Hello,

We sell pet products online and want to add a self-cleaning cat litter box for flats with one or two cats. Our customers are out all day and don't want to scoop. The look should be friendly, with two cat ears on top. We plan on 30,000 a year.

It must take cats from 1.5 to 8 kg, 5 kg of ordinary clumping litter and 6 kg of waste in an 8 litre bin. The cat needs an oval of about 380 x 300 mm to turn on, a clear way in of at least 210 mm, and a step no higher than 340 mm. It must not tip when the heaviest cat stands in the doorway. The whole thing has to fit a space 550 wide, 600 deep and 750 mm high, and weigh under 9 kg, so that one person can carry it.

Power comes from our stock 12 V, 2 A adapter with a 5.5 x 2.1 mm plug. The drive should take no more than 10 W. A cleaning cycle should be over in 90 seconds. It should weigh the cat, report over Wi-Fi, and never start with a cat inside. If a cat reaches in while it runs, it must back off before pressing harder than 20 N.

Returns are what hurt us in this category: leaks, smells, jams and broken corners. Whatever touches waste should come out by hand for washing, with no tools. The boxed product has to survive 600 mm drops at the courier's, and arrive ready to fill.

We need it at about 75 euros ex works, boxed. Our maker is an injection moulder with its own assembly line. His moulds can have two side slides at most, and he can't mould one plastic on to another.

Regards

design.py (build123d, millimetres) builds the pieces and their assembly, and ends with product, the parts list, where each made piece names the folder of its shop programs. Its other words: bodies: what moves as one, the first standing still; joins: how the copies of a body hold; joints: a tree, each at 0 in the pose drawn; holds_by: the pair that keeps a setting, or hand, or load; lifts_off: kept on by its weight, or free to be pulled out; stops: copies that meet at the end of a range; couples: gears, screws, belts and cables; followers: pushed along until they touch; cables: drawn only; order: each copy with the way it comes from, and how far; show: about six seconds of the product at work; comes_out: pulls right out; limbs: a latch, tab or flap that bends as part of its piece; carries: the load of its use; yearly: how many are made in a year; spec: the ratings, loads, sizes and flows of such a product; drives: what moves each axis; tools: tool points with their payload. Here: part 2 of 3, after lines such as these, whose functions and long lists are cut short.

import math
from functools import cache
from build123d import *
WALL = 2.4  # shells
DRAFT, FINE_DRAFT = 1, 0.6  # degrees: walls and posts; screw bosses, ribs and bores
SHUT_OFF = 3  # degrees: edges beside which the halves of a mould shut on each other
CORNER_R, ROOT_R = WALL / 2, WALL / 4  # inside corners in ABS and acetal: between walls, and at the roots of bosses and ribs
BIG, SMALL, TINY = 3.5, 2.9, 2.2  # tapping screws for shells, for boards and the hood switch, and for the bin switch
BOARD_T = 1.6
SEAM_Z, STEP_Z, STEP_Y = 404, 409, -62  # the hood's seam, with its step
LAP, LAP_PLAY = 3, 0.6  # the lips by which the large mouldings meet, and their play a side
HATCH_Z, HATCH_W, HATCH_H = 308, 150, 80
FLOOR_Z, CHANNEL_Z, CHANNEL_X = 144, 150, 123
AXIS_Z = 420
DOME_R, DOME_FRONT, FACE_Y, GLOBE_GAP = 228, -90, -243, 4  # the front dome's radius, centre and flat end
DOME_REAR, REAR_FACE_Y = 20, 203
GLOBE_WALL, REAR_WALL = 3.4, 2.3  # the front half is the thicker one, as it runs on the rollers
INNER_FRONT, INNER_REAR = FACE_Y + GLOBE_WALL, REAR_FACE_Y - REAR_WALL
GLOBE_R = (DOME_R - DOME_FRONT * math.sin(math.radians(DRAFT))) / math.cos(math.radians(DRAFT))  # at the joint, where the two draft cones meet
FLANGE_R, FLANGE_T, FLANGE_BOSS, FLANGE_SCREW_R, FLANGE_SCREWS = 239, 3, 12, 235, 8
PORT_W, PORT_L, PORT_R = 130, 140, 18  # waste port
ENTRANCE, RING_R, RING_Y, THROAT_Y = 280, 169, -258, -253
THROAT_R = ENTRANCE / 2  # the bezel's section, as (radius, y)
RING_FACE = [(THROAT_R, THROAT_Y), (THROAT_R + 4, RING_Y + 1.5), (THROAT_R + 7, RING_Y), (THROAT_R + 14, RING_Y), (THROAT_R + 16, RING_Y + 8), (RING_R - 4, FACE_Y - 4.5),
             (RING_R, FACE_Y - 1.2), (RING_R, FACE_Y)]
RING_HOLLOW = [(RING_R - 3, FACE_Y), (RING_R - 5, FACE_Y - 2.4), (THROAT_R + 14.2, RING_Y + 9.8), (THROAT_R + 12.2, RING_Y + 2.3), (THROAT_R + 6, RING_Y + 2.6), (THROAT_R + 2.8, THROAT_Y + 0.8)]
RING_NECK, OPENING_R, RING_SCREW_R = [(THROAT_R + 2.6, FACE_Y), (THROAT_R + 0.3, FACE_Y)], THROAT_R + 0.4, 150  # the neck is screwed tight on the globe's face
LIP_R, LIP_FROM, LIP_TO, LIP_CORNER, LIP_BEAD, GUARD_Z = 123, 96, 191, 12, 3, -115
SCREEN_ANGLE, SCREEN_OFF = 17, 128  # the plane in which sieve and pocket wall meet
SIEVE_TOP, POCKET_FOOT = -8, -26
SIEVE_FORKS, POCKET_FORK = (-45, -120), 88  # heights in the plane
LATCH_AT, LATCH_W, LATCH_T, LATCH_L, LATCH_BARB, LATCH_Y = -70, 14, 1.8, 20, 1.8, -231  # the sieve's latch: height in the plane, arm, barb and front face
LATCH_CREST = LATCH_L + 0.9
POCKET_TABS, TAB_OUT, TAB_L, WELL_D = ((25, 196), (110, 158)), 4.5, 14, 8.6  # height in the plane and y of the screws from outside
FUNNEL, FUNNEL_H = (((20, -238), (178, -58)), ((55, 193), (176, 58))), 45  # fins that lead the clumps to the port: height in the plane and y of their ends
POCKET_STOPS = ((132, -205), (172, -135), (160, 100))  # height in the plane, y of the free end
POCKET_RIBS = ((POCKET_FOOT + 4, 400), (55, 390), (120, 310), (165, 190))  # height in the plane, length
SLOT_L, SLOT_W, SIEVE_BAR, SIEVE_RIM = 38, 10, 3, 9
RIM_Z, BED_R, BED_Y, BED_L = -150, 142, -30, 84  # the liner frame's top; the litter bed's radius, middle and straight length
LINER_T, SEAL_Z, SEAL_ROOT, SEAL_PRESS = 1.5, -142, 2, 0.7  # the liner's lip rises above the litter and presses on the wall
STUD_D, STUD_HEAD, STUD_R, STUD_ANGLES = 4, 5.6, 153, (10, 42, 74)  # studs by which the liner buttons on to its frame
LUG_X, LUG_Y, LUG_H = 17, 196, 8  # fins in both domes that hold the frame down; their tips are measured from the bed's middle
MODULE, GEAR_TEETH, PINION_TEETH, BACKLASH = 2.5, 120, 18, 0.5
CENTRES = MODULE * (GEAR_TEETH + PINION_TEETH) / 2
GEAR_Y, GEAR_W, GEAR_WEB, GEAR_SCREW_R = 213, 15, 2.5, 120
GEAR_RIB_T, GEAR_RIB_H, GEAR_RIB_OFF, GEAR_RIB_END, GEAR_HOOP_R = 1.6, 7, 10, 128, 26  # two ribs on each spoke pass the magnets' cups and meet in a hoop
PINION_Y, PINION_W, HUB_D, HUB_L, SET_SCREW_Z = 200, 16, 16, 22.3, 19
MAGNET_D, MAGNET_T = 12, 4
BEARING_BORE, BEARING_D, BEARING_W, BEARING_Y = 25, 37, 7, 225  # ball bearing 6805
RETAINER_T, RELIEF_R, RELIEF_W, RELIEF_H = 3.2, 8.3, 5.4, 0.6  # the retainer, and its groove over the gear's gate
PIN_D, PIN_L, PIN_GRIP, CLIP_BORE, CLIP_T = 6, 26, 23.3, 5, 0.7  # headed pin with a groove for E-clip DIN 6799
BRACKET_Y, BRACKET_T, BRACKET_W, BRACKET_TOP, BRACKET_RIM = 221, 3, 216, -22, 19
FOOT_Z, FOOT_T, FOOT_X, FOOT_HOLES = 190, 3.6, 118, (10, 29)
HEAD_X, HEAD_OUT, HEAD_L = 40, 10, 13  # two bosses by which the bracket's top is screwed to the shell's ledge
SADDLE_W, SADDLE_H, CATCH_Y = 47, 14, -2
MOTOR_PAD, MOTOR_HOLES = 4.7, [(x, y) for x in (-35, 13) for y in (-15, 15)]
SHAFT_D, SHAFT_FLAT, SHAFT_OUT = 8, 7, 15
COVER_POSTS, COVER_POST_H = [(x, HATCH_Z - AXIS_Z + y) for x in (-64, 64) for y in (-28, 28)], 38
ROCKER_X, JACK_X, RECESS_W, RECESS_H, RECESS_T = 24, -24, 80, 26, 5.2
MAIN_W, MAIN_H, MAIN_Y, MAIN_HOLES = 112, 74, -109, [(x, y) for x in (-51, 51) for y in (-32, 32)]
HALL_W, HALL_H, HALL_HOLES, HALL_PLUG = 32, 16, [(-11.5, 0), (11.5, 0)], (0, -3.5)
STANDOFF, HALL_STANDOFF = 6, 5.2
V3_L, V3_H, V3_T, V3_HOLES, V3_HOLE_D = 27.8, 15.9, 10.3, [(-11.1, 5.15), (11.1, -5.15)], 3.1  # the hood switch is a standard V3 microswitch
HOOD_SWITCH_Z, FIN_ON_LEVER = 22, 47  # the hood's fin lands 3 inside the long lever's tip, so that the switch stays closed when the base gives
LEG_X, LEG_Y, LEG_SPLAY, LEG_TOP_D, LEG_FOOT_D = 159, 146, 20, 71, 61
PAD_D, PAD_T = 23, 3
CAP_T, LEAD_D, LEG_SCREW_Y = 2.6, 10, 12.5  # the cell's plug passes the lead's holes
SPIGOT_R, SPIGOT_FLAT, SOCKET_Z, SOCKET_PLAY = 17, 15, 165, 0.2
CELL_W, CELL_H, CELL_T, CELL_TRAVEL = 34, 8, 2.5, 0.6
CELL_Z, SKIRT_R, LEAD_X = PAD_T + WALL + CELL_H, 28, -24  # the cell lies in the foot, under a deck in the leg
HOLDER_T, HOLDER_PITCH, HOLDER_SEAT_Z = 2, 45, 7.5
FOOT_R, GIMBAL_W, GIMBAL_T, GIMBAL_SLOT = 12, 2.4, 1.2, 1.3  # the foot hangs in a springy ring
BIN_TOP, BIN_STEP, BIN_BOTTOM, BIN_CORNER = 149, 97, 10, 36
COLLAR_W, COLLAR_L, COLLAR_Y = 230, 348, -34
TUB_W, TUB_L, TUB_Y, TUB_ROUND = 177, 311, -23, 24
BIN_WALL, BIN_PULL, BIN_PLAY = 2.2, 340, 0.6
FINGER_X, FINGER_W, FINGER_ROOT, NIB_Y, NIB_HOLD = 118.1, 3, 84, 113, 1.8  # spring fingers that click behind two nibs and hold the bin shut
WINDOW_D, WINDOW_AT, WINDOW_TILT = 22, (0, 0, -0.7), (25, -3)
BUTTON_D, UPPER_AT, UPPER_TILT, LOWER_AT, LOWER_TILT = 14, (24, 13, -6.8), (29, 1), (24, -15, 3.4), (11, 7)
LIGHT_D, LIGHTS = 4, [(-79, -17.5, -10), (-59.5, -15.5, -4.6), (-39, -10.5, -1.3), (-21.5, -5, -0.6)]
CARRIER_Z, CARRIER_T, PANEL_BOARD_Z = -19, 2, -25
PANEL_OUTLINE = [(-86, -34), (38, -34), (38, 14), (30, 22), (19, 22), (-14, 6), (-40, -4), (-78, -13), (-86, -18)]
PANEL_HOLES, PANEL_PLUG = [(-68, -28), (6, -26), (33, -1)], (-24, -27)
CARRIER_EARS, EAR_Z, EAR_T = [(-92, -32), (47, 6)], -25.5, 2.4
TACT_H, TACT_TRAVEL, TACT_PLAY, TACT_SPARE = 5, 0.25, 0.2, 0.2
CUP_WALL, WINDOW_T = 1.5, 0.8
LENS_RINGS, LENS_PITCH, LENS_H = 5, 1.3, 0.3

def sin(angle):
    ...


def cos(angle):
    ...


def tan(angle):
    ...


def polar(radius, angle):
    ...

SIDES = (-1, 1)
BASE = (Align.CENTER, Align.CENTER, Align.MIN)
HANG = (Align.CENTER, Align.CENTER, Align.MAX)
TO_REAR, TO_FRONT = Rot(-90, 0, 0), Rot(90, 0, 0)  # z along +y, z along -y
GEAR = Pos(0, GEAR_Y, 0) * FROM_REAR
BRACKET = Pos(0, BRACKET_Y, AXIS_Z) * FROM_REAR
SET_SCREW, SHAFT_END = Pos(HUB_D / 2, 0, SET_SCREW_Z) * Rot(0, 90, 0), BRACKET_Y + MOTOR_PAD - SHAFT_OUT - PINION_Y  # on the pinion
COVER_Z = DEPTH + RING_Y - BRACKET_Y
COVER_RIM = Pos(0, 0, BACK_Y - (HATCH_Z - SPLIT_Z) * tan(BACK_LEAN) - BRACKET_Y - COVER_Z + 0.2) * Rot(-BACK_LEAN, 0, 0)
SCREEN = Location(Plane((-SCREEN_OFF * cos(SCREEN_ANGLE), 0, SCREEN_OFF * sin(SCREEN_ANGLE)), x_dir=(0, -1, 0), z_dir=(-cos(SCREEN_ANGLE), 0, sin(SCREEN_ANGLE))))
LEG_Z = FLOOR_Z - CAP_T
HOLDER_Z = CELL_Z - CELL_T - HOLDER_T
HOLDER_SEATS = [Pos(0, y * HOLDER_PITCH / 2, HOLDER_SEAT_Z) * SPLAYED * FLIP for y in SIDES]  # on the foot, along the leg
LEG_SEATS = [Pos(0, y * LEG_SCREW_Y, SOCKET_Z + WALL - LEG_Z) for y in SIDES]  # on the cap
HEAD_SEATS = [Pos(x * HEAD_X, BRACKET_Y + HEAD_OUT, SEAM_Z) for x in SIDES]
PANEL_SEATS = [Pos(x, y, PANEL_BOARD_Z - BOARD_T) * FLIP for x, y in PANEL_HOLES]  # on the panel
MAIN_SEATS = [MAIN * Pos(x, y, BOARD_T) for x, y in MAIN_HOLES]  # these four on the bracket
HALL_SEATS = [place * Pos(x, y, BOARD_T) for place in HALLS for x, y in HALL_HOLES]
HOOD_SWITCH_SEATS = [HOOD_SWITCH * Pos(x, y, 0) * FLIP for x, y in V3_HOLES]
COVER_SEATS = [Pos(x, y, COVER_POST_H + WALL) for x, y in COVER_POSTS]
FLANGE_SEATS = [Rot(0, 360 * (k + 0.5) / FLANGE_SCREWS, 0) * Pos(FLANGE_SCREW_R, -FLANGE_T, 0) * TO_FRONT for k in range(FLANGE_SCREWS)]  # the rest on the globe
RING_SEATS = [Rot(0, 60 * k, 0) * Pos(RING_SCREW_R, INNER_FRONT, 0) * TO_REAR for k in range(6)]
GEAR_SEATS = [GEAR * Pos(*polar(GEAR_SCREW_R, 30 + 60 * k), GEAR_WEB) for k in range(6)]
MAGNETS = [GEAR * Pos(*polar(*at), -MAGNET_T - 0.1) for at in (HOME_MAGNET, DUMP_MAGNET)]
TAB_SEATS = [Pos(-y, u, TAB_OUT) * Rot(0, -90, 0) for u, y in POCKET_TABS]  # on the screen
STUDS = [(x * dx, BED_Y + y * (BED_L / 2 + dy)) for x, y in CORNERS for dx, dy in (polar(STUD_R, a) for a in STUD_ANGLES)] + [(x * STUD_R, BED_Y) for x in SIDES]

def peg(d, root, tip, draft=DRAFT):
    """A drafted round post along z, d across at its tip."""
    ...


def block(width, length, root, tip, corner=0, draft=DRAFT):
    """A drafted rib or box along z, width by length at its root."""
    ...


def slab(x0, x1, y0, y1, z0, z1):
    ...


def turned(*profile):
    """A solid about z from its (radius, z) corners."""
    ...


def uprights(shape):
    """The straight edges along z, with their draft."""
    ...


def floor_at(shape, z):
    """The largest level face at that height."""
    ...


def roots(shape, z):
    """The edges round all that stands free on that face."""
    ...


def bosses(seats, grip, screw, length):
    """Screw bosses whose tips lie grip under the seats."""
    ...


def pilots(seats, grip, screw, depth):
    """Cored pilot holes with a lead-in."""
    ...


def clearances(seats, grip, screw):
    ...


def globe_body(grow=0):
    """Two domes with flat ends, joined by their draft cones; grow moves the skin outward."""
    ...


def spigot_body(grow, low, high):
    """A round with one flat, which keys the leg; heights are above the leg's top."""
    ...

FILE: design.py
def make_leg_cap():
    """Welded into the leg. Its keyed spigot is screwed tight into the floor's socket, so that the leg is part of what is weighed."""
    top, radius = SOCKET_Z - LEG_Z, LEG_TOP_D / 2
    with BuildPart() as room:
        add(peg(2 * (SPIGOT_R - 2.4), top + 5, CAP_T, FINE_DRAFT))
        add(Pos(SPIGOT_FLAT + 7.6, 0, 0) * block(20, 60, 0, top + 6, draft=FINE_DRAFT), mode=Mode.SUBTRACT)
        add(bosses(LEG_SEATS, WALL, BIG, top), mode=Mode.SUBTRACT)
        fillet(room.edges().filter_by_position(Axis.Z, CAP_T + 1, top - 1).filter_by(lambda edge: abs(edge.center().Y) > LEAD_D / 2), CORNER_R)
        fillet(floor_at(room, CAP_T).edges(), 1)
    with BuildPart() as cap:
        add(spigot_body(0, 1, top))
        chamfer(cap.edges().group_by(Axis.Z)[-1], 0.6)
        with BuildSketch():
            Ellipse(radius / cos(LEG_SPLAY), radius)
        extrude(amount=CAP_T)
        fillet(roots(cap, CAP_T), 1)  # it lies in the socket's lead-in
        with BuildSketch():
            with Locations((0.2, 0)):
                Ellipse((radius - WALL) / cos(LEG_SPLAY) - 0.7, radius - WALL - 0.25)
                Ellipse((radius - WALL) / cos(LEG_SPLAY) - 2.1, radius - WALL - 1.65, mode=Mode.SUBTRACT)
        extrude(amount=-2)
        fillet(floor_at(cap, 0).edges(), ROOT_R)
        add([room.part] + pilots(LEG_SEATS, WALL, BIG, 20), mode=Mode.SUBTRACT)
        Cylinder(LEAD_D / 2, 3 * CAP_T, mode=Mode.SUBTRACT)
    return cap.part


def make_foot_pad():
    with BuildPart() as pad:
        Cylinder(PAD_D / 2, PAD_T, align=BASE)
    return pad.part


def foot_cup(wall=0):
    return peg(2 * (FOOT_R - wall), HOLDER_Z + GIMBAL_T + wall, PAD_T + 1.5 * wall, 2)


def make_cell_holder():
    """Its rim clamps the cell's frame to the leg. The foot in its middle hangs in a gimbal and bears on the cell's button, so nothing slides."""
    inner, top = FOOT_R + 0.5 + GIMBAL_SLOT / 2, HOLDER_Z + HOLDER_T
    outer = inner + GIMBAL_W + GIMBAL_SLOT
    with BuildPart() as holder:
        with BuildSketch(Plane.XY.offset(top)):  # the cell's nest
            RectangleRounded(CELL_W + 3.6, CELL_W + 3.6, 5.5)
            RectangleRounded(CELL_W + 0.4, CELL_W + 0.4, 3.9, mode=Mode.SUBTRACT)
        extrude(amount=CELL_T - 0.3)
        chamfer(holder.faces().sort_by(Axis.Z)[-1].inner_wires()[0].edges(), 0.6)
        Box(60, LEAD_D, 60, mode=Mode.SUBTRACT)  # way for the lead
        with BuildSketch(Plane.XY.offset(HOLDER_Z)):
            Circle(SKIRT_R - 0.6)
        extrude(amount=HOLDER_T)
        with Locations((0, 0, HOLDER_Z + GIMBAL_T)):
            Cylinder(outer + GIMBAL_SLOT / 2 + 0.1, HOLDER_T, align=BASE, mode=Mode.SUBTRACT)
        add([foot_cup()] + [Pos(-0.6, seat.position.Y, 0) * peg(8.2, top - 1, PAD_T) - seat * slab(-9, 9, -9, 9, 0, 9) for seat in HOLDER_SEATS])
        add([foot_cup(WALL / 1.5)] + [Pos(-0.6, seat.position.Y, 0) * block(5.4, SMALL + 0.5, top + 1, PAD_T, 1.5, FINE_DRAFT) for seat in HOLDER_SEATS], mode=Mode.SUBTRACT)
        with BuildSketch(Plane.XY.offset(HOLDER_Z)):
            for radius, start in ((inner, 12), (inner, 192), (outer, 102), (outer, 282)):
                SlotArc(Edge.make_circle(radius, start_angle=start, end_angle=start + 156), GIMBAL_SLOT)
        extrude(amount=HOLDER_T, mode=Mode.SUBTRACT)
    return holder.part


# ---------------------------------------------------------------- bin
def bin_body(wall=0):
    with BuildPart() as body:
        add(Pos(0, TUB_Y, 0) * block(TUB_W - 2 * wall, TUB_L - 2 * wall, BIN_STEP + 5, BIN_BOTTOM + wall, BIN_CORNER - wall, 1.5))
        fillet(body.edges().group_by(Axis.Z)[0], TUB_ROUND - wall)
        with BuildPart() as collar:
            add(Pos(0, COLLAR_Y, 0) * block(COLLAR_W - 2 * wall, COLLAR_L - 2 * wall, BIN_TOP + wall, BIN_STEP + wall, BIN_CORNER - wall))
            fillet(collar.edges().group_by(Axis.Z)[0], 3 - wall)
    return body.part


def make_waste_bin():
    """Collar and tub in one; it holds 8 litres."""
    with BuildPart() as waste:
        add(bin_body())
        with BuildSketch(Plane.XY.offset(BIN_TOP)):
            # runners; each ends in a spring finger with a bump of 45 degrees
            edge, front, inner, outer = CHANNEL_X - BIN_PLAY, COLLAR_Y - COLLAR_L / 2 + BIN_CORNER, FINGER_X - FINGER_W / 2, FINGER_X + FINGER_W / 2
            bump, crest = edge - outer, NIB_Y + NIB_HOLD
            half = [(edge - 6, front), (edge, front + 6), (edge, FINGER_ROOT - bump), (outer, FINGER_ROOT), (outer, crest - bump), (edge, crest), (edge, crest + 1),
                    (outer, crest + 1 + bump), (inner, crest + 1 + bump), (inner, FINGER_ROOT), (inner - FINGER_W, FINGER_ROOT)]
            Polygon(*half, *[(-x, y) for x, y in half[::-1]], align=None)
        extrude(amount=-WALL)
        add(bin_body(BIN_WALL), mode=Mode.SUBTRACT)
    return waste.part


# ---------------------------------------------------------------- globe
def waste_port():
    """A notch in each half; its sides spread toward the joint."""
    with BuildPart() as port:
        with BuildSketch(Plane.XY.offset(170)) as outline:
            narrow = PORT_W / 2 - PORT_L / 2 * tan(SHUT_OFF)
            Polygon((PORT_W / 2, 0), (narrow, PORT_L / 2), (-narrow, PORT_L / 2), (-PORT_W / 2, 0), (-narrow, -PORT_L / 2), (narrow, -PORT_L / 2), align=None)
            fillet(outline.vertices().filter_by(lambda v: abs(v.Y) > 1), PORT_R)
        extrude(amount=80)
    return port.part


def about_axis(*profile):
    """A solid about the globe's axis from its (radius, y) corners."""
    return Rot(0, -90, 0) * TO_REAR * turned(*profile)


def screen_reach(level):
    """The radius in which sieve and pocket wall end, level mm behind the plane in which they meet."""
    return math.sqrt((GLOBE_R - GLOBE_WALL - 2.2) ** 2 - (SCREEN_OFF + level) ** 2)


def gussets(u, y, way, *outlines):
    """Fins in the front (-1) or the rear dome (1), square to the screen at height u. An outline's corners are (level, distance from y toward the joint)."""
    with BuildPart() as fins:
        with BuildSketch(Plane.XZ):
            for outline in outlines:
                Polygon(*[(way * distance - y, level) for level, distance in outline], align=None)
        extrude(amount=2, both=True)
        add(Pos(-y, 0, 0) * Rot(0, -90 * way, 0) * block(100, 2.4, 25, -25, draft=FINE_DRAFT), mode=Mode.INTERSECT)
    return [SCREEN * Pos(0, u, 0) * fin & globe_body(1.2 - GLOBE_WALL) for fin in fins.solids()]


def pocket_fork():
    """Its flared mouth catches the pocket wall's front edge 8 to either side of its place."""
    prong = [(1.4, -2), (1.6, 10), (9, 20), (11, 20), (11.5, -2)]
    return gussets(POCKET_FORK, INNER_FRONT, -1, *([(WALL / 2 + side * off, distance) for off, distance in prong] for side in SIDES))


def sieve_forks():
    """The sieve's rear edge is tucked into these, and swings out of them."""
    backing, hook = [(-0.1, -10), (0.3, 16), (18, 15), (18, -10)], [(-WALL + 0.1, -1), (-WALL - 3.3, 7), (-WALL - 6, 7), (-WALL - 12, -20), (-WALL + 0.1, -20)]
    return [fin for u in SIEVE_FORKS for fin in gussets(u, sieve_edge(u), 1, backing, hook)]


def sieve_edge(u):
    return DOME_REAR + math.sqrt((screen_reach(0) + 1.4) ** 2 - u * u)


def sieve_catch():
    """Two cheeks back the sieve's front edge and guide its latch, whose barb snaps behind the bar between them."""
    reach = LATCH_Y - INNER_FRONT
    cheek = [(0.1, -2), (0.3, reach + 7), (LATCH_L - 0.5, reach + 3), (LATCH_L + 0.5, -2)]
    return ([fin for side in SIDES for fin in gussets(LATCH_AT + side * (LATCH_W / 2 + 1.6), INNER_FRONT, -1, cheek)]
            + [SCREEN * Pos(-INNER_FRONT, LATCH_AT, LATCH_L - 1.2) * Rot(0, -90, 0) * block(2.4, LATCH_W + 3, -1, reach - 0.5, draft=FINE_DRAFT)])


def frame_lugs(way):
    """Fins in the front (-1) or the rear dome (1) that reach into the liner frame's pocket; their ramps draw it down on to the wall."""
    with BuildPart() as lug:
        add(TO_REAR * block(2.4, LUG_H - 0.4, 30, 0, draft=FINE_DRAFT))
        with BuildSketch(Plane.YZ):
            Polygon((-1, 2.5), (8, -LUG_H / 2), (-1, -LUG_H / 2), align=None)
        extrude(amount=2, both=True, mode=Mode.SUBTRACT)
    return [Pos(x * LUG_X, BED_Y + way * LUG_Y, RIM_Z - LUG_H / 2 - 0.3) * Rot(0, 0, 90 - 90 * way) * lug.part & globe_body(1.2 - GLOBE_WALL) for x in SIDES]


def tab_wells():
    return [SCREEN * seat * peg(WELL_D, 30, 0) for seat in TAB_SEATS]


def pocket_stops(way):
    """Fins in the front (-1) or the rear dome (1) that back the pocket wall's edge against the litter behind it."""
    return [SCREEN * Pos(-y, u + 15, -1.2) * Rot(0, -90 * way, 0) * block(2.2, 30, 35, 0, draft=FINE_DRAFT) & globe_body(1.2 - GLOBE_WALL) for u, y in POCKET_STOPS if y * way > 0]


def make_globe_front():
    bore, rebate = GLOBE_R - GLOBE_WALL / 2, GLOBE_R - GLOBE_WALL + 1 + LAP_PLAY
    with BuildPart() as half:
        add(globe_body())
        add(slab(-300, 300, 0, 300, -300, 300), mode=Mode.SUBTRACT)
        add(about_axis((bore, -FLANGE_T), (FLANGE_R, -FLANGE_T), (FLANGE_R, 0), (bore, 0)))  # flange
        add([globe_body(-GLOBE_WALL), about_axis((0, -LAP), (rebate - 0.2, -LAP), (rebate, -0.8), (rebate + 1.6, 0.8), (0, 0.8))], mode=Mode.SUBTRACT)
        add(about_axis((0, FACE_Y - 1), (OPENING_R, FACE_Y - 1), (OPENING_R + 0.1, INNER_FRONT + 1), (0, INNER_FRONT + 1)), mode=Mode.SUBTRACT)
        add(pocket_fork() + pocket_stops(-1) + sieve_catch() + frame_lugs(-1))
        add([waste_port()] + clearances(FLANGE_SEATS, FLANGE_T, BIG) + clearances(RING_SEATS, GLOBE_WALL, SMALL), mode=Mode.SUBTRACT)
    return half.part


def make_globe_rear():
    bore, inside, tab_seats = GLOBE_R - GLOBE_WALL / 2, GLOBE_R - GLOBE_WALL, [SCREEN * seat for seat in TAB_SEATS]
    with BuildPart() as room:
        add(globe_body(-GLOBE_WALL))
        add([seat * peg(WELL_D + 4, 30, -WALL) for seat in tab_seats], mode=Mode.SUBTRACT)
    with BuildPart() as half:
        add(globe_body(REAR_WALL - GLOBE_WALL))
        add(slab(-300, 300, -300, 0, -300, 300), mode=Mode.SUBTRACT)
        add(about_axis((bore, 0), (FLANGE_R, 0), (FLANGE_R, FLANGE_T), (bore, FLANGE_T)))
        add([seat * peg(2 * BIG, -FLANGE_T - 1, -FLANGE_T - FLANGE_BOSS, FINE_DRAFT) for seat in FLANGE_SEATS])
        add([seat * Pos(-5, 0, 0) * block(6, 1.8, -FLANGE_T - 1, 1 - FLANGE_T - FLANGE_BOSS, draft=FINE_DRAFT) for seat in FLANGE_SEATS])  # webs to the shell
        add(room.part, mode=Mode.SUBTRACT)
        add(pocket_stops(1) + sieve_forks() + frame_lugs(1))
        add(about_axis((inside, 0.2 - LAP), (inside + 0.7, 0.2 - LAP), (inside + 1, 0), (inside, 0)))  # centring lip
        add(bosses(GEAR_SEATS, GEAR_WEB, BIG, GEAR_Y - REAR_FACE_Y + 1) + [GEAR * peg(22.6, REAR_FACE_Y - GEAR_Y - 1, 4.5, FINE_DRAFT)])
        add(GEAR * peg(18.8, 5, REAR_FACE_Y - GEAR_Y), mode=Mode.SUBTRACT)  # the ring that is left centres the gear
        add(GEAR * peg(4, REAR_FACE_Y - GEAR_Y - 1, 4.5, FINE_DRAFT))  # stub of the sprue
        floor = REAR_FACE_Y - GEAR_Y + MAGNET_T + 0.1  # cups for the magnets, which the gear's spokes shut
        add([place * peg(MAGNET_D + 3.6, floor - 1, MAGNET_T + 0.1, FINE_DRAFT) for place in MAGNETS])
        add([place * peg(d, top, bottom, FINE_DRAFT) for place in MAGNETS for d, top, bottom in ((MAGNET_D + 0.3, MAGNET_T + 1, 0), (MAGNET_D - 1.6, 1, floor + 0.2))], mode=Mode.SUBTRACT)
        add([waste_port()] + pilots(FLANGE_SEATS, FLANGE_T, BIG, FLANGE_BOSS + 0.2) + pilots(GEAR_SEATS, GEAR_WEB, BIG, 9.8), mode=Mode.SUBTRACT)
        add(tab_wells() + clearances(tab_seats, WALL, BIG), mode=Mode.SUBTRACT)
    return half.part


def lip_outline(inset=0):
    turn = math.degrees(inset / LIP_R)
    with BuildSketch() as lip:
        with BuildLine():
            inner = CenterArc((0, 0), LIP_R + inset, LIP_FROM + turn, LIP_TO - LIP_FROM - 2 * turn)
            outer = CenterArc((0, 0), THROAT_R + 4 + inset, LIP_FROM + turn, LIP_TO - LIP_FROM - 2 * turn)
            Line(inner @ 0, outer @ 0)
            Line(inner @ 1, outer @ 1)
        make_face()
        fillet(lip.vertices().sort_by_distance((0, 0, 0))[:2], LIP_CORNER - inset)
    return lip.sketch


def make_entrance_ring():
    """The stepped bezel, with the litter lip at the upper left and the guard over the sill."""
    with BuildPart() as ring:
        with BuildSketch(Plane.YZ) as profile:
            Polygon(*[(y, radius) for radius, y in RING_FACE + RING_HOLLOW + RING_NECK], align=None)
            fillet([v for v in profile.vertices() if any(math.dist((v.Y, v.X), corner) < 0.01 for corner in RING_FACE[1:-2])], 2.5)
        revolve(axis=Axis.Y)
        add(bosses(RING_SEATS, GLOBE_WALL, SMALL, FACE_Y - RING_Y - 1.5))
        add(pilots(RING_SEATS, GLOBE_WALL, SMALL, 12), mode=Mode.SUBTRACT)
        with BuildSketch(Plane.XZ.offset(-THROAT_Y)):
            add(lip_outline())
        extrude(amount=WALL - 0.4)
        with BuildSketch(Plane.XZ.offset(-THROAT_Y)):  # the bead along its edge
            add(lip_outline())
            add(lip_outline(LIP_BEAD), mode=Mode.SUBTRACT)
        extrude(amount=WALL + 0.5)
        with BuildSketch(Plane.XZ.offset(-THROAT_Y)):
            Circle(THROAT_R + 1)
            with Locations((0, GUARD_Z)):
                Rectangle(400, 400, align=(Align.CENTER, Align.MIN), mode=Mode.SUBTRACT)
        extrude(amount=-WALL)
        add(Pos(0, THROAT_Y, GUARD_Z - 1) * TO_REAR * block(2 * math.sqrt((THROAT_R + 1.5) ** 2 - (GUARD_Z - 1) ** 2), 2, 1, FACE_Y - THROAT_Y, draft=FINE_DRAFT))  # the guard's top turns in
        add(SCREEN * Pos(-THROAT_Y, SIEVE_TOP + 22, -0.9) * Rot(0, -90, 0) * block(1.4, 40, -1, 6, draft=FINE_DRAFT))  # it backs the pocket wall's tongue
    return ring.part


def screen_outline(level, inset=0):
    """The globe's inside, cut level mm behind the plane of sieve and pocket wall; x runs to the front, y upward."""
    radius = screen_reach(level) - inset
    with BuildSketch() as outline:
        with BuildLine():
            front, rear = CenterArc((-DOME_FRONT, 0), radius, -90, 180), CenterArc((-DOME_REAR, 0), radius + 1.4, 90, 180)
            Line(front @ 1, rear @ 0)
            Line(rear @ 1, front @ 0)
        make_face()
        with Locations((-(INNER_FRONT + INNER_REAR) / 2, 0)):
            Rectangle(INNER_REAR - INNER_FRONT - 2 * (0.8 + inset), 500, mode=Mode.INTERSECT)
        if not inset:  # a tongue reaches through the throat to the lip, and shuts the pocket there
            with Locations((-THROAT_Y - 0.6, 0)):
                Rectangle(20, 2 * math.sqrt((THROAT_R - 0.6) ** 2 - (SCREEN_OFF + level) ** 2), align=(Align.MAX, Align.CENTER))
    return outline.sketch


def sieve_latch():
    """An arm on the pocket's side. Its barb leads in at 20 degrees and holds at 60: it clicks in with 3 N and lets go at a pull of 15."""
    tip = LATCH_L + 6.5
    with BuildPart() as latch:
        with BuildSketch(Plane.XZ):
            Polygon((0, -1), (0.25, LATCH_L), (LATCH_BARB, LATCH_CREST), (LATCH_BARB, LATCH_CREST + 0.5), (-0.2, tip), (0.3 - LATCH_T, tip), (-LATCH_T, -1), align=None)
        extrude(amount=LATCH_W, both=True)
        add(block(20, LATCH_W, -1, tip, draft=SHUT_OFF), mode=Mode.INTERSECT)
    return Pos(-LATCH_Y, LATCH_AT, 0) * latch.part


def latch_notch(top):
    """The barb's underside is formed through it; its sides taper with the arm's."""
    blade = block(2 * (LATCH_Y - INNER_FRONT + 1), LATCH_W + 2 * WALL * tan(SHUT_OFF), -WALL - 1, top, draft=SHUT_OFF)
    return Pos(-LATCH_Y, LATCH_AT, 0) * (blade & slab(0, 30, -30, 30, -30, 30))


def make_sieve():
    """Basket weave: two lying slots beside an upright one, each row shifted by half a pitch.
    A pull on its grip unlatches it; it swings out of its forks and leaves through the entrance, which opens the pocket for washing."""
    pitch, row = SLOT_L + SLOT_W + 2 * SIEVE_BAR, 2 * (SLOT_W + SIEVE_BAR)
    top = POCKET_FOOT - 2
    with BuildSketch() as slots:
        with Locations(*[((column + line % 2 / 2) * pitch, top - (line + 0.5) * row) for line in range(6) for column in range(-4, 5)]):
            with GridLocations(1, row / 2, 1, 2):
                Rectangle(SLOT_L, SLOT_W)
            with Locations((pitch / 2, 0)):
                Rectangle(SLOT_W, row - SIEVE_BAR)
        add(screen_outline(0, SIEVE_RIM), mode=Mode.INTERSECT)
        with Locations((-INNER_FRONT, LATCH_AT)):
            Rectangle(44, LATCH_W + 22, mode=Mode.SUBTRACT)
    with BuildPart() as sieve:
        with BuildSketch():
            add(screen_outline(0))
            with Locations((0, SIEVE_TOP)):
                Rectangle(600, 400, align=(Align.CENTER, Align.MIN), mode=Mode.SUBTRACT)
            add([slot for slot in slots.faces() if slot.area > 50], mode=Mode.SUBTRACT)
        extrude(amount=-WALL)
        add(latch_notch(1), mode=Mode.SUBTRACT)
        add([sieve_latch(), Pos(-LATCH_Y - 9, LATCH_AT, 0) * block(1.9, 28, -1, -WALL - 11, draft=FINE_DRAFT)])  # latch and grip
        add([Pos(35, top - line * row, 0) * block(length, 1.8, -1, 9, draft=FINE_DRAFT) for line, length in ((2, 370), (4, 300))])  # ribs behind the bars
        add(Pos(20, SIEVE_TOP - 1, 0) * block(400, 1.8, -1, -WALL - 3))  # bead along the top
    return sieve.part


def funnel_fin(start, end):
    """It rises from the dome's wall, and runs at over 40 degrees down to the port when the globe is at the dump."""
    (u0, y0), (u1, y1) = start, end
    length = math.dist(start, end)
    with BuildPart() as fin:
        with BuildSketch(Plane.XZ) as side:
            Polygon((0, 1), (0.5, -10), (0.4 * length, -FUNNEL_H), (length - 1, -FUNNEL_H), (length, 1), align=None)
            fillet(side.vertices().filter_by(lambda v: v.Y < 0), 8)
        extrude(amount=2, both=True)
        add(block(3 * length, 2.3, 2, -FUNNEL_H - 1, draft=FINE_DRAFT), mode=Mode.INTERSECT)
    return Pos(-y0, u0, 0) * Rot(0, 0, math.degrees(math.atan2(u1 - u0, y0 - y1))) * fin.part


def tab_pilots():
    return pilots(TAB_SEATS, WALL, BIG, 12)


def tab_notches(length):
    """The pocket wall sits against the globe's screw wells."""
    return [slab(WALL - y - length, WALL - y, u - WELL_D / 2 - 2.3, u + WELL_D / 2 + 2.3, -1, 20) for u, y in POCKET_TABS]


def make_pocket_wall():
    """Clean litter waits behind it while clumps slide over it to the port."""
    with BuildPart() as wall:
        with BuildSketch():
            add(screen_outline(WALL))
            with Locations((0, POCKET_FOOT)):
                Rectangle(600, 400, align=(Align.CENTER, Align.MAX), mode=Mode.SUBTRACT)
        extrude(amount=WALL)
        add([Pos(WALL - y + TAB_L / 2 - 1, u, 0) * block(TAB_L + 2, 2 * BIG + 0.4, 1, TAB_OUT + BIG) for u, y in POCKET_TABS])
        add(tab_notches(30) + tab_pilots(), mode=Mode.SUBTRACT)
        add([Pos(-(DOME_FRONT + DOME_REAR) / 2 - 5, u, 0) * block(length, 1.7, 1, 19, draft=FINE_DRAFT) for u, length in POCKET_RIBS])
        add([funnel_fin(*ends) for ends in FUNNEL])
        add([Pos(-BED_Y + x * 170, SIEVE_TOP + 1.3, 0) * block(20, 1.8, 1, -WALL) for x in SIDES])  # stops for the sieve's top edge
    return wall.part


def bed(radius, top, bottom, draft):
    """The litter bed's shape: a slot along the globe's axis, which narrows downward."""
    with BuildPart() as body:
        for z in (top, bottom):
            with BuildSketch(Plane.XY.offset(z)):
                SlotCenterPoint((0, BED_Y), (0, BED_Y + BED_L / 2), 2 * (radius - (top - z) * tan(draft)))
        loft(ruled=True)
    return body.part


def wall_outline(z, inset):
    """The globe's inside at height z, with its skin set in by inset."""
    front, joint, rear = (math.sqrt((radius - GLOBE_WALL - inset) ** 2 - z * z) for radius in (DOME_R, GLOBE_R, GLOBE_R * cos(DRAFT) - DOME_REAR * sin(DRAFT)))
    turn = math.degrees(math.asin((DOME_FRONT - INNER_FRONT - inset) / front))
    edges = [Edge.make_three_point_arc((rear, DOME_REAR, z), (0, DOME_REAR + rear, z), (-rear, DOME_REAR, z))]
    for x in SIDES:
        arc = [(x * front * cos(a), DOME_FRONT - front * sin(a), z) for a in (DRAFT, turn / 2, turn)]
        edges += [Edge.make_line((x * rear, DOME_REAR, z), (x * joint, 0, z)), Edge.make_line((x * joint, 0, z), arc[0]), Edge.make_three_point_arc(*arc)]
    return Wire([*edges, Edge.make_line(arc[2], (-arc[2][0], *arc[2][1:]))])


def liner_body(wall=0):
    """A basin that lies on the globe's floor, a brim over the frame, and a lip that flares against the wall; with wall, the room in it."""
    with BuildPart() as body:
        add(globe_body(-GLOBE_WALL - 0.1 - wall))
        add(bed(BED_R - wall, RIM_Z + wall, -240, 10), mode=Mode.INTERSECT)
        add(Solid.make_loft([wall_outline(RIM_Z + wall, SEAL_ROOT + 0.7 * wall), wall_outline(SEAL_Z + wall / 3, 0.9 * wall - SEAL_PRESS)], ruled=True))
    return body.part


def make_liner():
    """One seamless skin from wall to wall, so that all that runs down the wall ends in the bed. It is unbuttoned by hand, and folds through the entrance."""
    under, head = -WALL - 0.05, STUD_HEAD / 2
    stud = turned((0, 0.5), (STUD_D / 2, 0.5), (STUD_D / 2, under), (head, under), (head, under - 0.6), (1.2, under - 3.6), (0, under - 3.6))
    with BuildPart() as liner:
        add(liner_body())
        add(liner_body(LINER_T), mode=Mode.SUBTRACT)
        add([Pos(x, y, RIM_Z) * stud for x, y in STUDS])
    return liner.part


def frame_pockets(wall=0):
    """The lugs of the globe's halves stand in these, under the liner's brim; with wall, their outside."""
    return [Pos(0, BED_Y + y * (LUG_Y + 14), 0) * block(2 * (LUG_X + 2.2 + wall), 40 + 2 * wall, RIM_Z + (-1 if wall else 1), RIM_Z - LUG_H - wall, 2, 3) for y in SIDES]


def frame_opening():
    return bed(BED_R + 0.7, RIM_Z + 1, RIM_Z - LUG_H - 1, DRAFT)


def make_liner_frame():
    """It lies on the globe's wall and stays there, dry under the liner."""
    with BuildPart() as frame:
        add([slab(-200, 200, -300, 300, RIM_Z - WALL, RIM_Z), *frame_pockets(2.2), bed(BED_R + 2.8, RIM_Z - 1, RIM_Z - LUG_H, DRAFT)])
        add(globe_body(-GLOBE_WALL - 0.1), mode=Mode.INTERSECT)
        add([frame_opening(), *frame_pockets()], mode=Mode.SUBTRACT)
        with Locations(*[(x, y, RIM_Z) for x, y in STUDS]):
            CounterSinkHole(STUD_D / 2 + 0.15, STUD_D / 2 + 0.7, WALL)
    return frame.part


# ---------------------------------------------------------------- drive
def tooth_outline(teeth, z, slim):
    """Involute teeth of 20 degrees as arcs, all faces set back by slim."""
    pitch_r = MODULE * teeth / 2
    involute = lambda r: math.degrees(math.tan(a := math.acos(min(pitch_r * cos(20) / r, 1))) - a)
    half = lambda r: math.degrees((math.pi * MODULE / 4 - BACKLASH / 8 - 1.1 * slim) / pitch_r) + involute(pitch_r) - involute(r)
    radii = [pitch_r - 1.25 * MODULE - slim, pitch_r, pitch_r + MODULE - slim]
    edges = []
    for k in range(teeth):
        turn = 360 * k / teeth
        rise, fall = ([(*polar(r, turn + side * half(r)), z) for r in radii] for side in SIDES)
        after = (*polar(radii[0], turn + 360 / teeth - half(radii[0])), z)
        edges += [Edge.make_three_point_arc(*rise), Edge.make_line(rise[2], fall[2]), Edge.make_three_point_arc(*fall[::-1]), Edge.make_line(fall[0], after)]
    return Wire(edges)


def toothed(teeth, root, tip):
    return Solid.make_loft([tooth_outline(teeth, root, 0), tooth_outline(teeth, tip, abs(tip - root) * tan(FINE_DRAFT))], ruled=True)


def stub_hollow():
    seat = BEARING_Y - GEAR_Y
    return turned((4.1, -1), (11.7, -1), (11.5, seat - 2.5), (10.1, seat - 2.5), (10, seat + 4.3), (3.9, seat + 4.3), (3.7, seat - 6.5), (0, seat - 6.5), (0, -1))


def make_globe_gear():
    """Toothed rim, six ribbed spokes, thrust collar and the hollow stub for bearing 6805."""
    rim_r, seat = MODULE * (GEAR_TEETH / 2 - 1.25) - 3, BEARING_Y - GEAR_Y
    with BuildPart() as gear:
        add(toothed(GEAR_TEETH, GEAR_WEB, GEAR_WEB - GEAR_W))
        add(peg(2 * rim_r, GEAR_WEB - GEAR_W - 1, 0), mode=Mode.SUBTRACT)
        rib = block(2 * GEAR_RIB_END, GEAR_RIB_T, 1, -GEAR_RIB_H, draft=FINE_DRAFT)  # the ribs carry the globe's thrust to the collar
        add([peg(2 * GEAR_HOOP_R, 1, -GEAR_RIB_H, FINE_DRAFT), *(Rot(0, 0, 30 + 60 * k) * Pos(0, side * GEAR_RIB_OFF, 0) * rib for k in range(3) for side in SIDES)])
        add(peg(2 * (GEAR_HOOP_R - GEAR_RIB_T), -GEAR_RIB_H - 1, 0, FINE_DRAFT), mode=Mode.SUBTRACT)
        fillet(gear.edges().filter_by_position(Axis.Z, -0.01, 0.01).filter_by(lambda edge: (edge @ 0).length < GEAR_RIB_END + 1), ROOT_R)
        with BuildSketch() as windows:
            Circle(rim_r - 12)
            Circle(42, mode=Mode.SUBTRACT)
            with PolarLocations(0, 3, start_angle=30, angular_range=180):
                Rectangle(400, 24, mode=Mode.SUBTRACT)
            fillet(windows.vertices(), 6)
        extrude(amount=GEAR_WEB, mode=Mode.SUBTRACT)
        r, end = BEARING_BORE / 2, seat + BEARING_W - 0.2
        add(turned((0, 1), (14.4, 1), (14.2, seat), (r - 0.2, seat), (r - 0.3, end - 0.5), (r - 0.8, end), (0, end)))
        crush_rib = Pos(r - 0.66, 0, 0) * turned((0, seat - 1), (0.7, seat - 1), (0.7, end - 1.5), (0.1, end - 0.5), (0, end - 0.5))  # they take up the moulding's scatter
        add([Rot(0, 0, 45 * k) * crush_rib for k in range(8)])
        add(turned((17.4, 1), (19.8, 1), (19.6, BRACKET_Y - GEAR_Y - 0.4), (17.6, BRACKET_Y - GEAR_Y - 0.4)))
        add([stub_hollow()] + pilots([Pos(0, 0, end)], 0, BIG, 11.3) + clearances([GEAR.inverse() * place for place in GEAR_SEATS], GEAR_WEB, BIG), mode=Mode.SUBTRACT)
    return gear.part

def hub_pocket():
    return peg(HUB_D - 2 * WALL, -1, SHAFT_END - WALL, 2)


def pinion_casting():
    rim_r = MODULE * (PINION_TEETH / 2 - 1.25) - 2
    with BuildPart() as room:
        add(peg(2 * rim_r - 1, PINION_W + 1, WALL, 2))
        add([Rot(0, 0, turn) * block(40, 2.4, 0, PINION_W - 3, draft=2) for turn in (30, 90, 150)], mode=Mode.SUBTRACT)
    with BuildPart() as pinion:
        add(toothed(PINION_TEETH, 0, PINION_W))
        add(room.part, mode=Mode.SUBTRACT)
        add(peg(HUB_D, 1, HUB_L))
        with BuildSketch(Plane.XY.offset(SHAFT_END)):  # it slides on the 8 mm D shaft, down to the bore's floor
            Circle(SHAFT_D / 2 + 0.03)
            with Locations((SHAFT_FLAT - SHAFT_D / 2 + 0.03, 0)):
                Rectangle(5, 10, align=(Align.MIN, Align.CENTER), mode=Mode.SUBTRACT)
        extrude(amount=HUB_L, taper=-FINE_DRAFT, mode=Mode.SUBTRACT)
        lead_in = turned((0, -1.5), (SHAFT_FLAT - SHAFT_D / 2, -1.5), (SHAFT_D / 2 + 0.5, 0), (0, 0))
        add([hub_pocket(), Pos(0, 0, HUB_L) * lead_in], mode=Mode.SUBTRACT)
    return pinion.part


def make_pinion():
    with BuildPart() as pinion:
        add(pinion_casting())
        with Locations(SET_SCREW):
            Cylinder(1.5, HUB_D - 2, mode=Mode.SUBTRACT)  # M3, on to the shaft's flat
    return pinion.part


def make_bearing_retainer():
    """A groove clears the gate on the gear's stub; both faces have it, so that it fits either way up."""
    with BuildPart() as retainer:
        Cylinder(14.2, RETAINER_T, align=BASE)
        chamfer(retainer.edges().group_by(Axis.Z)[-1], 0.6)
        Cylinder(BIG / 2 + 0.2, RETAINER_T, align=BASE, mode=Mode.SUBTRACT)
        with BuildSketch(Plane.XZ):
            with Locations((RELIEF_R, 0), Location((RELIEF_R, RETAINER_T), 180)):
                Trapezoid(RELIEF_W + 2 * RELIEF_H / tan(30), RELIEF_H, 30, align=(Align.CENTER, Align.MIN))
        revolve(axis=Axis.Z, mode=Mode.SUBTRACT)
    return retainer.part


def bracket_front_holes():
    """The stub's slot and its lead-in, the hollows of the cover's posts, of the top bosses and of the hood switch's, and the motor's countersinks."""
    lead_in = Pos(0, SADDLE_H - 8, 0) * Rot(12, 0, 0) * slab(-SADDLE_W, SADDLE_W, 0, 12, -5, 0)
    sink = turned((0, -1), (4.6, -1), (4.6, 0), (2.2, 2.4), (2.2, MOTOR_PAD + 0.2), (0, MOTOR_PAD + 0.2))
    return ([Pos(0, 30, 0) * block(33.2, 93.2, -1, BEARING_Y - BRACKET_Y, 16.5)] + [Pos(x, y, 0) * peg(4, -1, COVER_POST_H - 14) for x, y in COVER_POSTS]
            + [Pos(x * HEAD_X, SEAM_Z - WALL - AXIS_Z - HEAD_L / 2, 0) * block(3.4, HEAD_L - 4.4, -1, HEAD_OUT - 3.6) for x in SIDES]
            + [Pos(seat.position.X, seat.position.Y, 0) * peg(3, -1, HOOD_SWITCH_Z - 12) for seat in HOOD_SWITCH_SEATS]
            + [Pos(x, y - CENTRES, 0) * sink for x, y in MOTOR_HOLES] + [lead_in])


def head_pilots():
    return pilots([BRACKET.inverse() * seat for seat in HEAD_SEATS], WALL, BIG, 11.5)


def foot_holes():
    return [Pos(x * FOOT_X, FOOT_Z - AXIS_Z, z) * TO_REAR * Solid.make_cylinder(BIG / 2 + 0.2, FOOT_T + 60, Plane((0, 0, -60))) for x in SIDES for z in FOOT_HOLES]


def make_drive_bracket():
    """Seen from the rear: it carries the saddle, the motor, the boards, the hood switch and the cover."""
    bottom, seat = FOOT_Z - AXIS_Z, BEARING_Y - BRACKET_Y
    middle, height = (BRACKET_TOP + bottom + 1) / 2, BRACKET_TOP - bottom - 1
    with BuildPart() as bracket:
        add(Pos(0, middle, 0) * block(BRACKET_W, height, 0, BRACKET_RIM))
        fillet(uprights(bracket).group_by(Axis.Y)[-1], 3 * CORNER_R)
        add(Pos(0, middle, 0) * block(BRACKET_W - 4.2, height - 4.2, BRACKET_RIM + 1, BRACKET_T), mode=Mode.SUBTRACT)
        add(Pos(0, bottom + FOOT_T / 2, 0) * block(2 * FOOT_X + 14, FOOT_T, 0, FOOT_HOLES[-1] + 6, draft=FINE_DRAFT))
        fillet(uprights(bracket).filter_by_position(Axis.Z, BRACKET_RIM / 2 + 1, BRACKET_RIM / 2 + BRACKET_T), 1.5)  # the tray's corners
        fillet(uprights(bracket).filter_by_position(Axis.Z, 1, BRACKET_RIM / 2 + 1).filter_by_position(Axis.Y, bottom, middle), CORNER_R)  # where the rim meets the foot
        fillet(floor_at(bracket, BRACKET_T).edges(), CORNER_R)
        add(Pos(0, BRACKET_TOP, 0) * block(24.4, 10, BRACKET_RIM + 1, BRACKET_T), mode=Mode.SUBTRACT)  # the rim opens under the saddle
        with BuildSketch():
            with Locations((0, BRACKET_TOP - 1)):
                Rectangle(SADDLE_W + 14, SADDLE_H - BRACKET_TOP + 1, align=(Align.CENTER, Align.MIN))
        extrude(amount=BRACKET_T)
        fillet(floor_at(bracket, BRACKET_T).edges().filter_by(Axis.X).filter_by_position(Axis.Y, BRACKET_TOP - 0.5, BRACKET_TOP), CORNER_R)
        # the saddle: a U for the bearing, wider above the ledges under which the clip catches
        add([Pos(0, (CATCH_Y + SADDLE_H) / 2, 0) * block(SADDLE_W, SADDLE_H - CATCH_Y - 0.2, BRACKET_T - 0.5, seat + BEARING_W + 2, draft=FINE_DRAFT),
             peg(BEARING_D + 6.4, BRACKET_T - 0.5, seat + BEARING_W + 2, FINE_DRAFT)])
        fillet(floor_at(bracket, BRACKET_T).edges().filter_by(lambda edge: edge.distance_to((0, 0, BRACKET_T)) < SADDLE_W / 2 + 0.2 and abs((edge @ 0).Y + (edge @ 1).Y) < SADDLE_H), ROOT_R)
        add([Pos(x * 13, BRACKET_TOP + 3, 0) * block(2, 9, 1, seat + BEARING_W, draft=FINE_DRAFT) for x in SIDES])
        add(slab(-BEARING_D / 2, BEARING_D / 2, SADDLE_H - 0.1, 30, 1, 20), mode=Mode.SUBTRACT)
        gap = BEARING_D + 0.2 + 20 * tan(FINE_DRAFT)  # the bearing drops in with 0.2 of play, past a lead-in on each side
        add([Pos(0, 30.1, 0) * block(gap, gap + 60, seat + 10, seat, gap / 2 - 0.1, FINE_DRAFT),
             *(Pos(x * (BEARING_D / 2 - 1), SADDLE_H, 0) * Rot(0, 0, 45) * block(4, 4, seat + 10, seat, draft=FINE_DRAFT) for x in SIDES)], mode=Mode.SUBTRACT)
        ledge = SEAM_Z - WALL - AXIS_Z
        add([Pos(x * HEAD_X, ledge + (1 - HEAD_L) / 2, 0) * block(7.8, HEAD_L + 1, 0, HEAD_OUT + 3.7, draft=FINE_DRAFT) & slab(-99, 99, -99, ledge, -1, 99) for x in SIDES])
        add([Pos(x, y - CENTRES, 0) * peg(11, 1, MOTOR_PAD) for x, y in MOTOR_HOLES] + [Pos(x, y, 0) * peg(7.6, 1, COVER_POST_H) for x, y in COVER_POSTS])
        add(bosses(MAIN_SEATS, BOARD_T, SMALL, STANDOFF + 1) + bosses(HALL_SEATS, BOARD_T, SMALL, HALL_STANDOFF + 1) + bosses(HOOD_SWITCH_SEATS, V3_T, SMALL, HOOD_SWITCH_Z - 1))
        upper = HOOD_SWITCH_SEATS[0].position
        add(Pos(upper.X, (upper.Y + BRACKET_TOP - 1) / 2, 0) * block(2 * SMALL, BRACKET_TOP - 1 - upper.Y, 1, BRACKET_RIM, draft=FINE_DRAFT))  # a web joins the switch's upper boss to the rim
        fillet(roots(bracket, BRACKET_T), ROOT_R)
        add(pilots(MAIN_SEATS, BOARD_T, SMALL, 9.5) + pilots(HALL_SEATS, BOARD_T, SMALL, 8.7) + pilots(HOOD_SWITCH_SEATS, V3_T, SMALL, 10)
            + pilots(COVER_SEATS, WALL, BIG, 14.5), mode=Mode.SUBTRACT)
        with Locations((0, -CENTRES)):
            Cylinder(HUB_D / 2 + 1, 10, mode=Mode.SUBTRACT)  # for the pinion's hub
        add(bracket_front_holes() + foot_holes() + head_pilots(), mode=Mode.SUBTRACT)
    return bracket.part


def make_bearing_clip():
    """It holds the bearing down in its saddle; the arms are spread by hand to lift the globe out."""
    arm, roof, tip = SADDLE_W / 2 + 0.2, BEARING_D / 2 + 0.1, CATCH_Y - 11
    side = [(arm + 2, roof + 7), (arm + 2, CATCH_Y - 5), (arm + 4, tip), (arm + 2, tip), (arm - 1, CATCH_Y - 1), (arm - 1, CATCH_Y + 0.05), (arm, CATCH_Y + 0.05), (arm, roof)]
    with BuildPart() as clip:
        with BuildSketch():
            Polygon(*([(-x, y) for x, y in side] + side[::-1]), align=None)
        extrude(amount=8, taper=FINE_DRAFT)
        add(Pos(0, roof + 3.5, 0) * block(2 * arm, 3, 9, 2.4), mode=Mode.SUBTRACT)  # the roof is a channel
        with BuildSketch():
            with Locations((0, roof + 1)):
                Rectangle(30, 5.6)  # tongue in front of the bearing
        extrude(amount=-2.4)
    return clip.part


def cover_wells():
    """Four for its screws, and the recess that guards switch and socket."""
    well, recess = peg(8.4, 1, COVER_POST_H + WALL - COVER_Z), block(RECESS_W, RECESS_H, 1, -RECESS_T, 5, 3)
    well, recess = (hollow.fillet(radius, hollow.edges().group_by(Axis.Z)[0]) for hollow, radius in ((well, ROOT_R), (recess, CORNER_R)))
    return [Pos(x, y + AXIS_Z - HATCH_Z, 0) * well for x, y in COVER_POSTS] + [recess]


def make_rear_cover():
    """It closes the hatch and carries the power socket and the switch."""
    with BuildPart() as cover:
        add(block(HATCH_W + 16, HATCH_H + 12, -16, 0, 14, 2))
        fillet(cover.edges().group_by(Axis.Z)[-1], 3)
        add(block(HATCH_W + 11.6, HATCH_H + 7.6, -17, -2.2, 11.8, 2), mode=Mode.SUBTRACT)
        add(COVER_RIM * slab(-200, 200, -200, 200, -50, 0), mode=Mode.SUBTRACT)  # the rim follows the shell
        add([Pos(x, y + AXIS_Z - HATCH_Z, 0) * peg(12, -1, COVER_POST_H - COVER_Z) for x, y in COVER_POSTS] + [block(RECESS_W + 4, RECESS_H + 4, -1, -RECESS_T - 2.2, 7, 3)])
        fillet(floor_at(cover, -2.2).outer_wire().edges(), CORNER_R)
        fillet(roots(cover, -2.2), ROOT_R)
        add(cover_wells() + clearances([Pos(0, AXIS_Z - HATCH_Z, -COVER_Z) * seat for seat in COVER_SEATS], WALL, BIG), mode=Mode.SUBTRACT)
        with BuildSketch():
            with Locations((ROCKER_X, 0)):
                Rectangle(19.2, 12.9)
            with Locations((JACK_X, 0)):
                Circle(4.1)
            with Locations((0, -28)):
                with GridLocations(7, 1, 9, 1):
                    SlotOverall(16, 3, rotation=90)  # for air and the buzzer
        extrude(amount=-RECESS_T - 3, mode=Mode.SUBTRACT)
    return cover.part


# ---------------------------------------------------------------- control panel
def slanted_cup(d, at, tilt, foot, wall):
    """A drafted round body from foot up to a face that lies in the shell's skin; with wall, the room in it."""
    with BuildPart() as body:
        add(peg(d - 2 * wall - 16 * tan(FINE_DRAFT), foot - bool(wall), at[2] + 8, FINE_DRAFT))
        add(Pos(0, 0, at[2] - wall * 1.1) * Rot(-tilt[0], tilt[1], 0) * slab(-30, 30, -30, 30, 0, 30), mode=Mode.SUBTRACT)
        if not wall:
            fillet(body.faces().sort_by(Axis.Z)[-1].edges(), 0.7)
    return body.part


def panel_cup(d, at, tilt, foot, wall=CUP_WALL):
    """With a flange behind the carrier and a key in its notch."""
    with BuildPart() as cup:
        add(slanted_cup(d, at, tilt, foot, 0))
        add(peg(d + 2.8, foot, CARRIER_Z - CARRIER_T, FINE_DRAFT))
        add(Pos(0, -d / 2, 0) * block(2, 2.4, CARRIER_Z - CARRIER_T - 0.2, CARRIER_Z))
        add(slanted_cup(d, at, tilt, foot, wall), mode=Mode.SUBTRACT)
    return cup.part


def make_sensor_window():
    """Thin, so that a cat's warmth passes; its inner face is a Fresnel lens."""
    rings = [corner for k in range(1, LENS_RINGS + 1) for corner in (((k + 1) * LENS_PITCH, -0.02), ((k + 1.15) * LENS_PITCH, -LENS_H))]
    lens = turned((0, 0.2), (0, -LENS_H), (LENS_PITCH, -0.75 * LENS_H), *rings, ((LENS_RINGS + 2.1) * LENS_PITCH, 0.02), ((LENS_RINGS + 2.1) * LENS_PITCH, 0.2))
    with BuildPart() as window:
        add(panel_cup(WINDOW_D, WINDOW_AT, WINDOW_TILT, PANEL_BOARD_Z + 0.1, WINDOW_T))
        add(Pos(0, 0, WINDOW_AT[2] - WINDOW_T * 1.1) * Rot(-WINDOW_TILT[0], WINDOW_TILT[1], 0) * lens)
    return window.part


def button(at, tilt):
    with BuildPart() as part:
        add(panel_cup(BUTTON_D, at, tilt, PANEL_BOARD_Z + TACT_PLAY + TACT_TRAVEL + TACT_SPARE))  # its flange stops on the board
        add(peg(2.4, at[2] - 1, PANEL_BOARD_Z + TACT_H + TACT_PLAY, FINE_DRAFT))  # pin over the switch
    return part.part


def make_clean_button():
    return button(UPPER_AT, UPPER_TILT)


def make_wifi_button():
    return button(LOWER_AT, LOWER_TILT)


def make_light_guide():
    """Four light pipes on one bar, which stands on the board between the lamps."""
    under = CARRIER_Z - CARRIER_T
    with BuildPart() as guide:
        with BuildSketch(Plane.XY.offset(under)):
            for (x0, y0, _), (x1, y1, _) in zip(LIGHTS, LIGHTS[1:]):
                SlotCenterPoint(((x0 + x1) / 2, (y0 + y1) / 2), (x1, y1), LIGHT_D + 2.4)
        extrude(amount=-2)
        add([Pos(x, y, 0) * peg(LIGHT_D - 0.2, under - 1, face, FINE_DRAFT) for x, y, face in LIGHTS])
        add([Pos((a[0] + b[0]) / 2, (a[1] + b[1]) / 2, 0) * peg(2.5, under - 1, PANEL_BOARD_Z + 0.1) for a, b in (LIGHTS[:2], LIGHTS[2:])])
    return guide.part


def panel_pilots():
    return pilots(PANEL_SEATS, BOARD_T, SMALL, 8.8)


def make_panel_carrier():
    (left_x, left_y), (right_x, right_y) = CARRIER_EARS
    with BuildPart() as carrier:
        with BuildSketch(Plane.XY.offset(CARRIER_Z)):
            Polygon(*PANEL_OUTLINE, align=None)
            with Locations(WINDOW_AT[:2]):
                Circle(WINDOW_D / 2 + 3.5)
            with Locations((left_x + 5, left_y - 0.1), (right_x - 5, right_y - 0.1)):
                Rectangle(22, 8, align=(Align.CENTER, Align.MAX))
            for (x, y, face), d in ((WINDOW_AT, WINDOW_D), (UPPER_AT, BUTTON_D), (LOWER_AT, BUTTON_D)):
                with Locations((x, y)):
                    Circle(d / 2 + (face - CARRIER_Z + CARRIER_T) * tan(FINE_DRAFT) + 0.2, mode=Mode.SUBTRACT)
                with Locations((x, y - d / 2)):
                    Rectangle(2.4, 2.8, mode=Mode.SUBTRACT)
            with Locations(*[at[:2] for at in LIGHTS]):
                Circle(LIGHT_D / 2 + 0.3, mode=Mode.SUBTRACT)
        extrude(amount=-CARRIER_T)
        add([Pos(x, y - EAR_T / 2, 0) * block(11, EAR_T + 2 * (CARRIER_Z - 1 - EAR_Z) * tan(FINE_DRAFT), CARRIER_Z - 1, EAR_Z - 4, draft=FINE_DRAFT) for x, y in CARRIER_EARS])
        with Locations(*[Pos(x, y, EAR_Z) * TO_FRONT for x, y in CARRIER_EARS]):
            Cylinder(SMALL / 2 + 0.15, 8, mode=Mode.SUBTRACT)
        add([Pos(x, y, 0) * block(SMALL + 0.3 + 12 * tan(2), 8, EAR_Z - 6, EAR_Z, draft=2) for x, y in CARRIER_EARS], mode=Mode.SUBTRACT)
        add(bosses(PANEL_SEATS, BOARD_T, SMALL, CARRIER_Z - PANEL_BOARD_Z - 0.5) + [Pos(x, y, 0) * peg(2 * SMALL, CARRIER_Z - 1, CARRIER_Z + 2.3) for x, y in PANEL_HOLES])
        add(panel_pilots(), mode=Mode.SUBTRACT)
    return carrier.part


# ---------------------------------------------------------------- boards
def board(outline, holes):
    with BuildPart() as bare:
        with BuildSketch():
            Polygon(*outline, align=None)
            with Locations(*holes):
                Circle(1.6, mode=Mode.SUBTRACT)
        extrude(amount=BOARD_T)
    return bare.part


def oblong(width, height):
    return [(-width / 2, -height / 2), (width / 2, -height / 2), (width / 2, height / 2), (-width / 2, height / 2)]


def make_main_board():
    return board(oblong(MAIN_W, MAIN_H), MAIN_HOLES)


def make_panel_board():
    return board(PANEL_OUTLINE, PANEL_HOLES)


def make_hall_board():
    return board(oblong(HALL_W, HALL_H), HALL_HOLES)


# ---------------------------------------------------------------- bought parts
@cache
def make_tapping_screw(d, length):
    with BuildPart() as screw:
        add(turned((0, -length), (0.1 * d, -length), (d / 2, 0.8 * d - length), (d / 2, 0), (0.94 * d, 0), (0.94 * d, 0.48 * d), (0.63 * d, 0.82 * d), (0, 0.82 * d)))
        with BuildSketch(Plane.XY.offset(0.82 * d)):
            Rectangle(d, d / 5)
            Rectangle(d / 5, d)
        extrude(amount=-0.45 * d, mode=Mode.SUBTRACT)
    return screw.part


def make_motor_screw():  # ISO 10642 M4x10
    with BuildPart() as screw:
        add(turned((0, -10), (1.6, -10), (2, -9.6), (2, -2.48), (4.48, 0), (0, 0)))
        with BuildSketch():
            RegularPolygon(1.25, 6, major_radius=False)
        extrude(amount=-1.8, mode=Mode.SUBTRACT)
    return screw.part


def make_set_screw():  # ISO 4026 M3x5
    with BuildPart() as screw:
        add(turned((0, -5), (1, -5), (1.5, -4.5), (1.5, 0), (0, 0)))
        with BuildSketch():
            RegularPolygon(0.75, 6, major_radius=False)
        extrude(amount=-2, mode=Mode.SUBTRACT)
    return screw.part


def make_roller_pin():
    r, groove = PIN_D / 2, PIN_GRIP + CLIP_T + 0.05
    with BuildPart() as pin:
        add(turned((0, -1.5), (4, -1.5), (4.5, -1), (4.5, 0), (r, 0), (r, PIN_GRIP), (CLIP_BORE / 2, PIN_GRIP), (CLIP_BORE / 2, groove), (r, groove), (r, PIN_L - 0.6), (r - 0.6, PIN_L), (0, PIN_L)))
    return pin.part


def make_pin_clip():  # DIN 6799 5
    with BuildPart() as clip:
        with BuildSketch():
            Circle(5.5)
            Circle(CLIP_BORE / 2, mode=Mode.SUBTRACT)
            Rectangle(10, 4.1, align=(Align.MIN, Align.CENTER), mode=Mode.SUBTRACT)
        extrude(amount=CLIP_T)
    return clip.part


def make_bearing_ring(bore, outside):
    with BuildPart() as ring:
        Cylinder(outside / 2, BEARING_W, align=BASE)
        Cylinder(bore / 2, BEARING_W, align=BASE, mode=Mode.SUBTRACT)
    return ring.part


def make_magnet():
    with BuildPart() as magnet:
        Cylinder(MAGNET_D / 2, MAGNET_T, align=BASE)
        chamfer(magnet.edges().filter_by(GeomType.CIRCLE), 0.15)
    return magnet.part


def make_gearbox():
    with BuildPart() as gearbox:
        with Locations((-11, 0, 0)):
            Box(58, 40, 33, align=HANG)
        fillet(gearbox.edges().filter_by(Axis.Z), 3)
        Cylinder(6.5, 1, align=BASE)
        Cylinder(SHAFT_D / 2 + 0.05, 70, mode=Mode.SUBTRACT)
        with Locations(*MOTOR_HOLES):
            Cylinder(2, 6, align=HANG, mode=Mode.SUBTRACT)
    return gearbox.part


def make_motor_can():
    with BuildPart() as motor:
        with Locations(Location((-40, 0, -16.5), (0, -90, 0))):
            Cylinder(15.75, 52, align=BASE)
            fillet(motor.faces().sort_by(Axis.X)[0].edges(), 1.5)
            Cylinder(6.3, 54.4, align=BASE)
    return motor.part


def make_motor_tags():
    with BuildPart() as tags:
        with Locations((-96, 10.4, -16.5), (-96, -10.4, -16.5)):
            Box(8, 0.5, 2.8)
            Cylinder(0.6, 3, rotation=(90, 0, 0), mode=Mode.SUBTRACT)
    return tags.part


def make_motor_shaft():
    with BuildPart() as shaft:
        with Locations((0, 0, SHAFT_OUT)):
            Cylinder(SHAFT_D / 2, SHAFT_OUT + 33, align=HANG)
        chamfer(shaft.edges().filter_by(GeomType.CIRCLE), 0.4)
        with Locations((SHAFT_FLAT, 0, SHAFT_OUT)):
            Box(SHAFT_D, SHAFT_D, 12, align=HANG, mode=Mode.SUBTRACT)
    return shaft.part


def make_load_cell():
    """A half bridge: a steel frame with a tongue, under which a button takes the leg's load."""
    with BuildPart() as cell:
        with BuildSketch():
            RectangleRounded(CELL_W, CELL_W, 4)
            RectangleRounded(23, 23, 2, mode=Mode.SUBTRACT)
            RectangleRounded(19, 19, 1)
            with Locations((0, 10)):
                Rectangle(8, 6)
        extrude(amount=-CELL_T)
        with Locations((0, 0, -CELL_T)):
            Box(18, 8, CELL_T, align=HANG)
            Cylinder(3, CELL_H - CELL_T, align=HANG)
    return cell.part
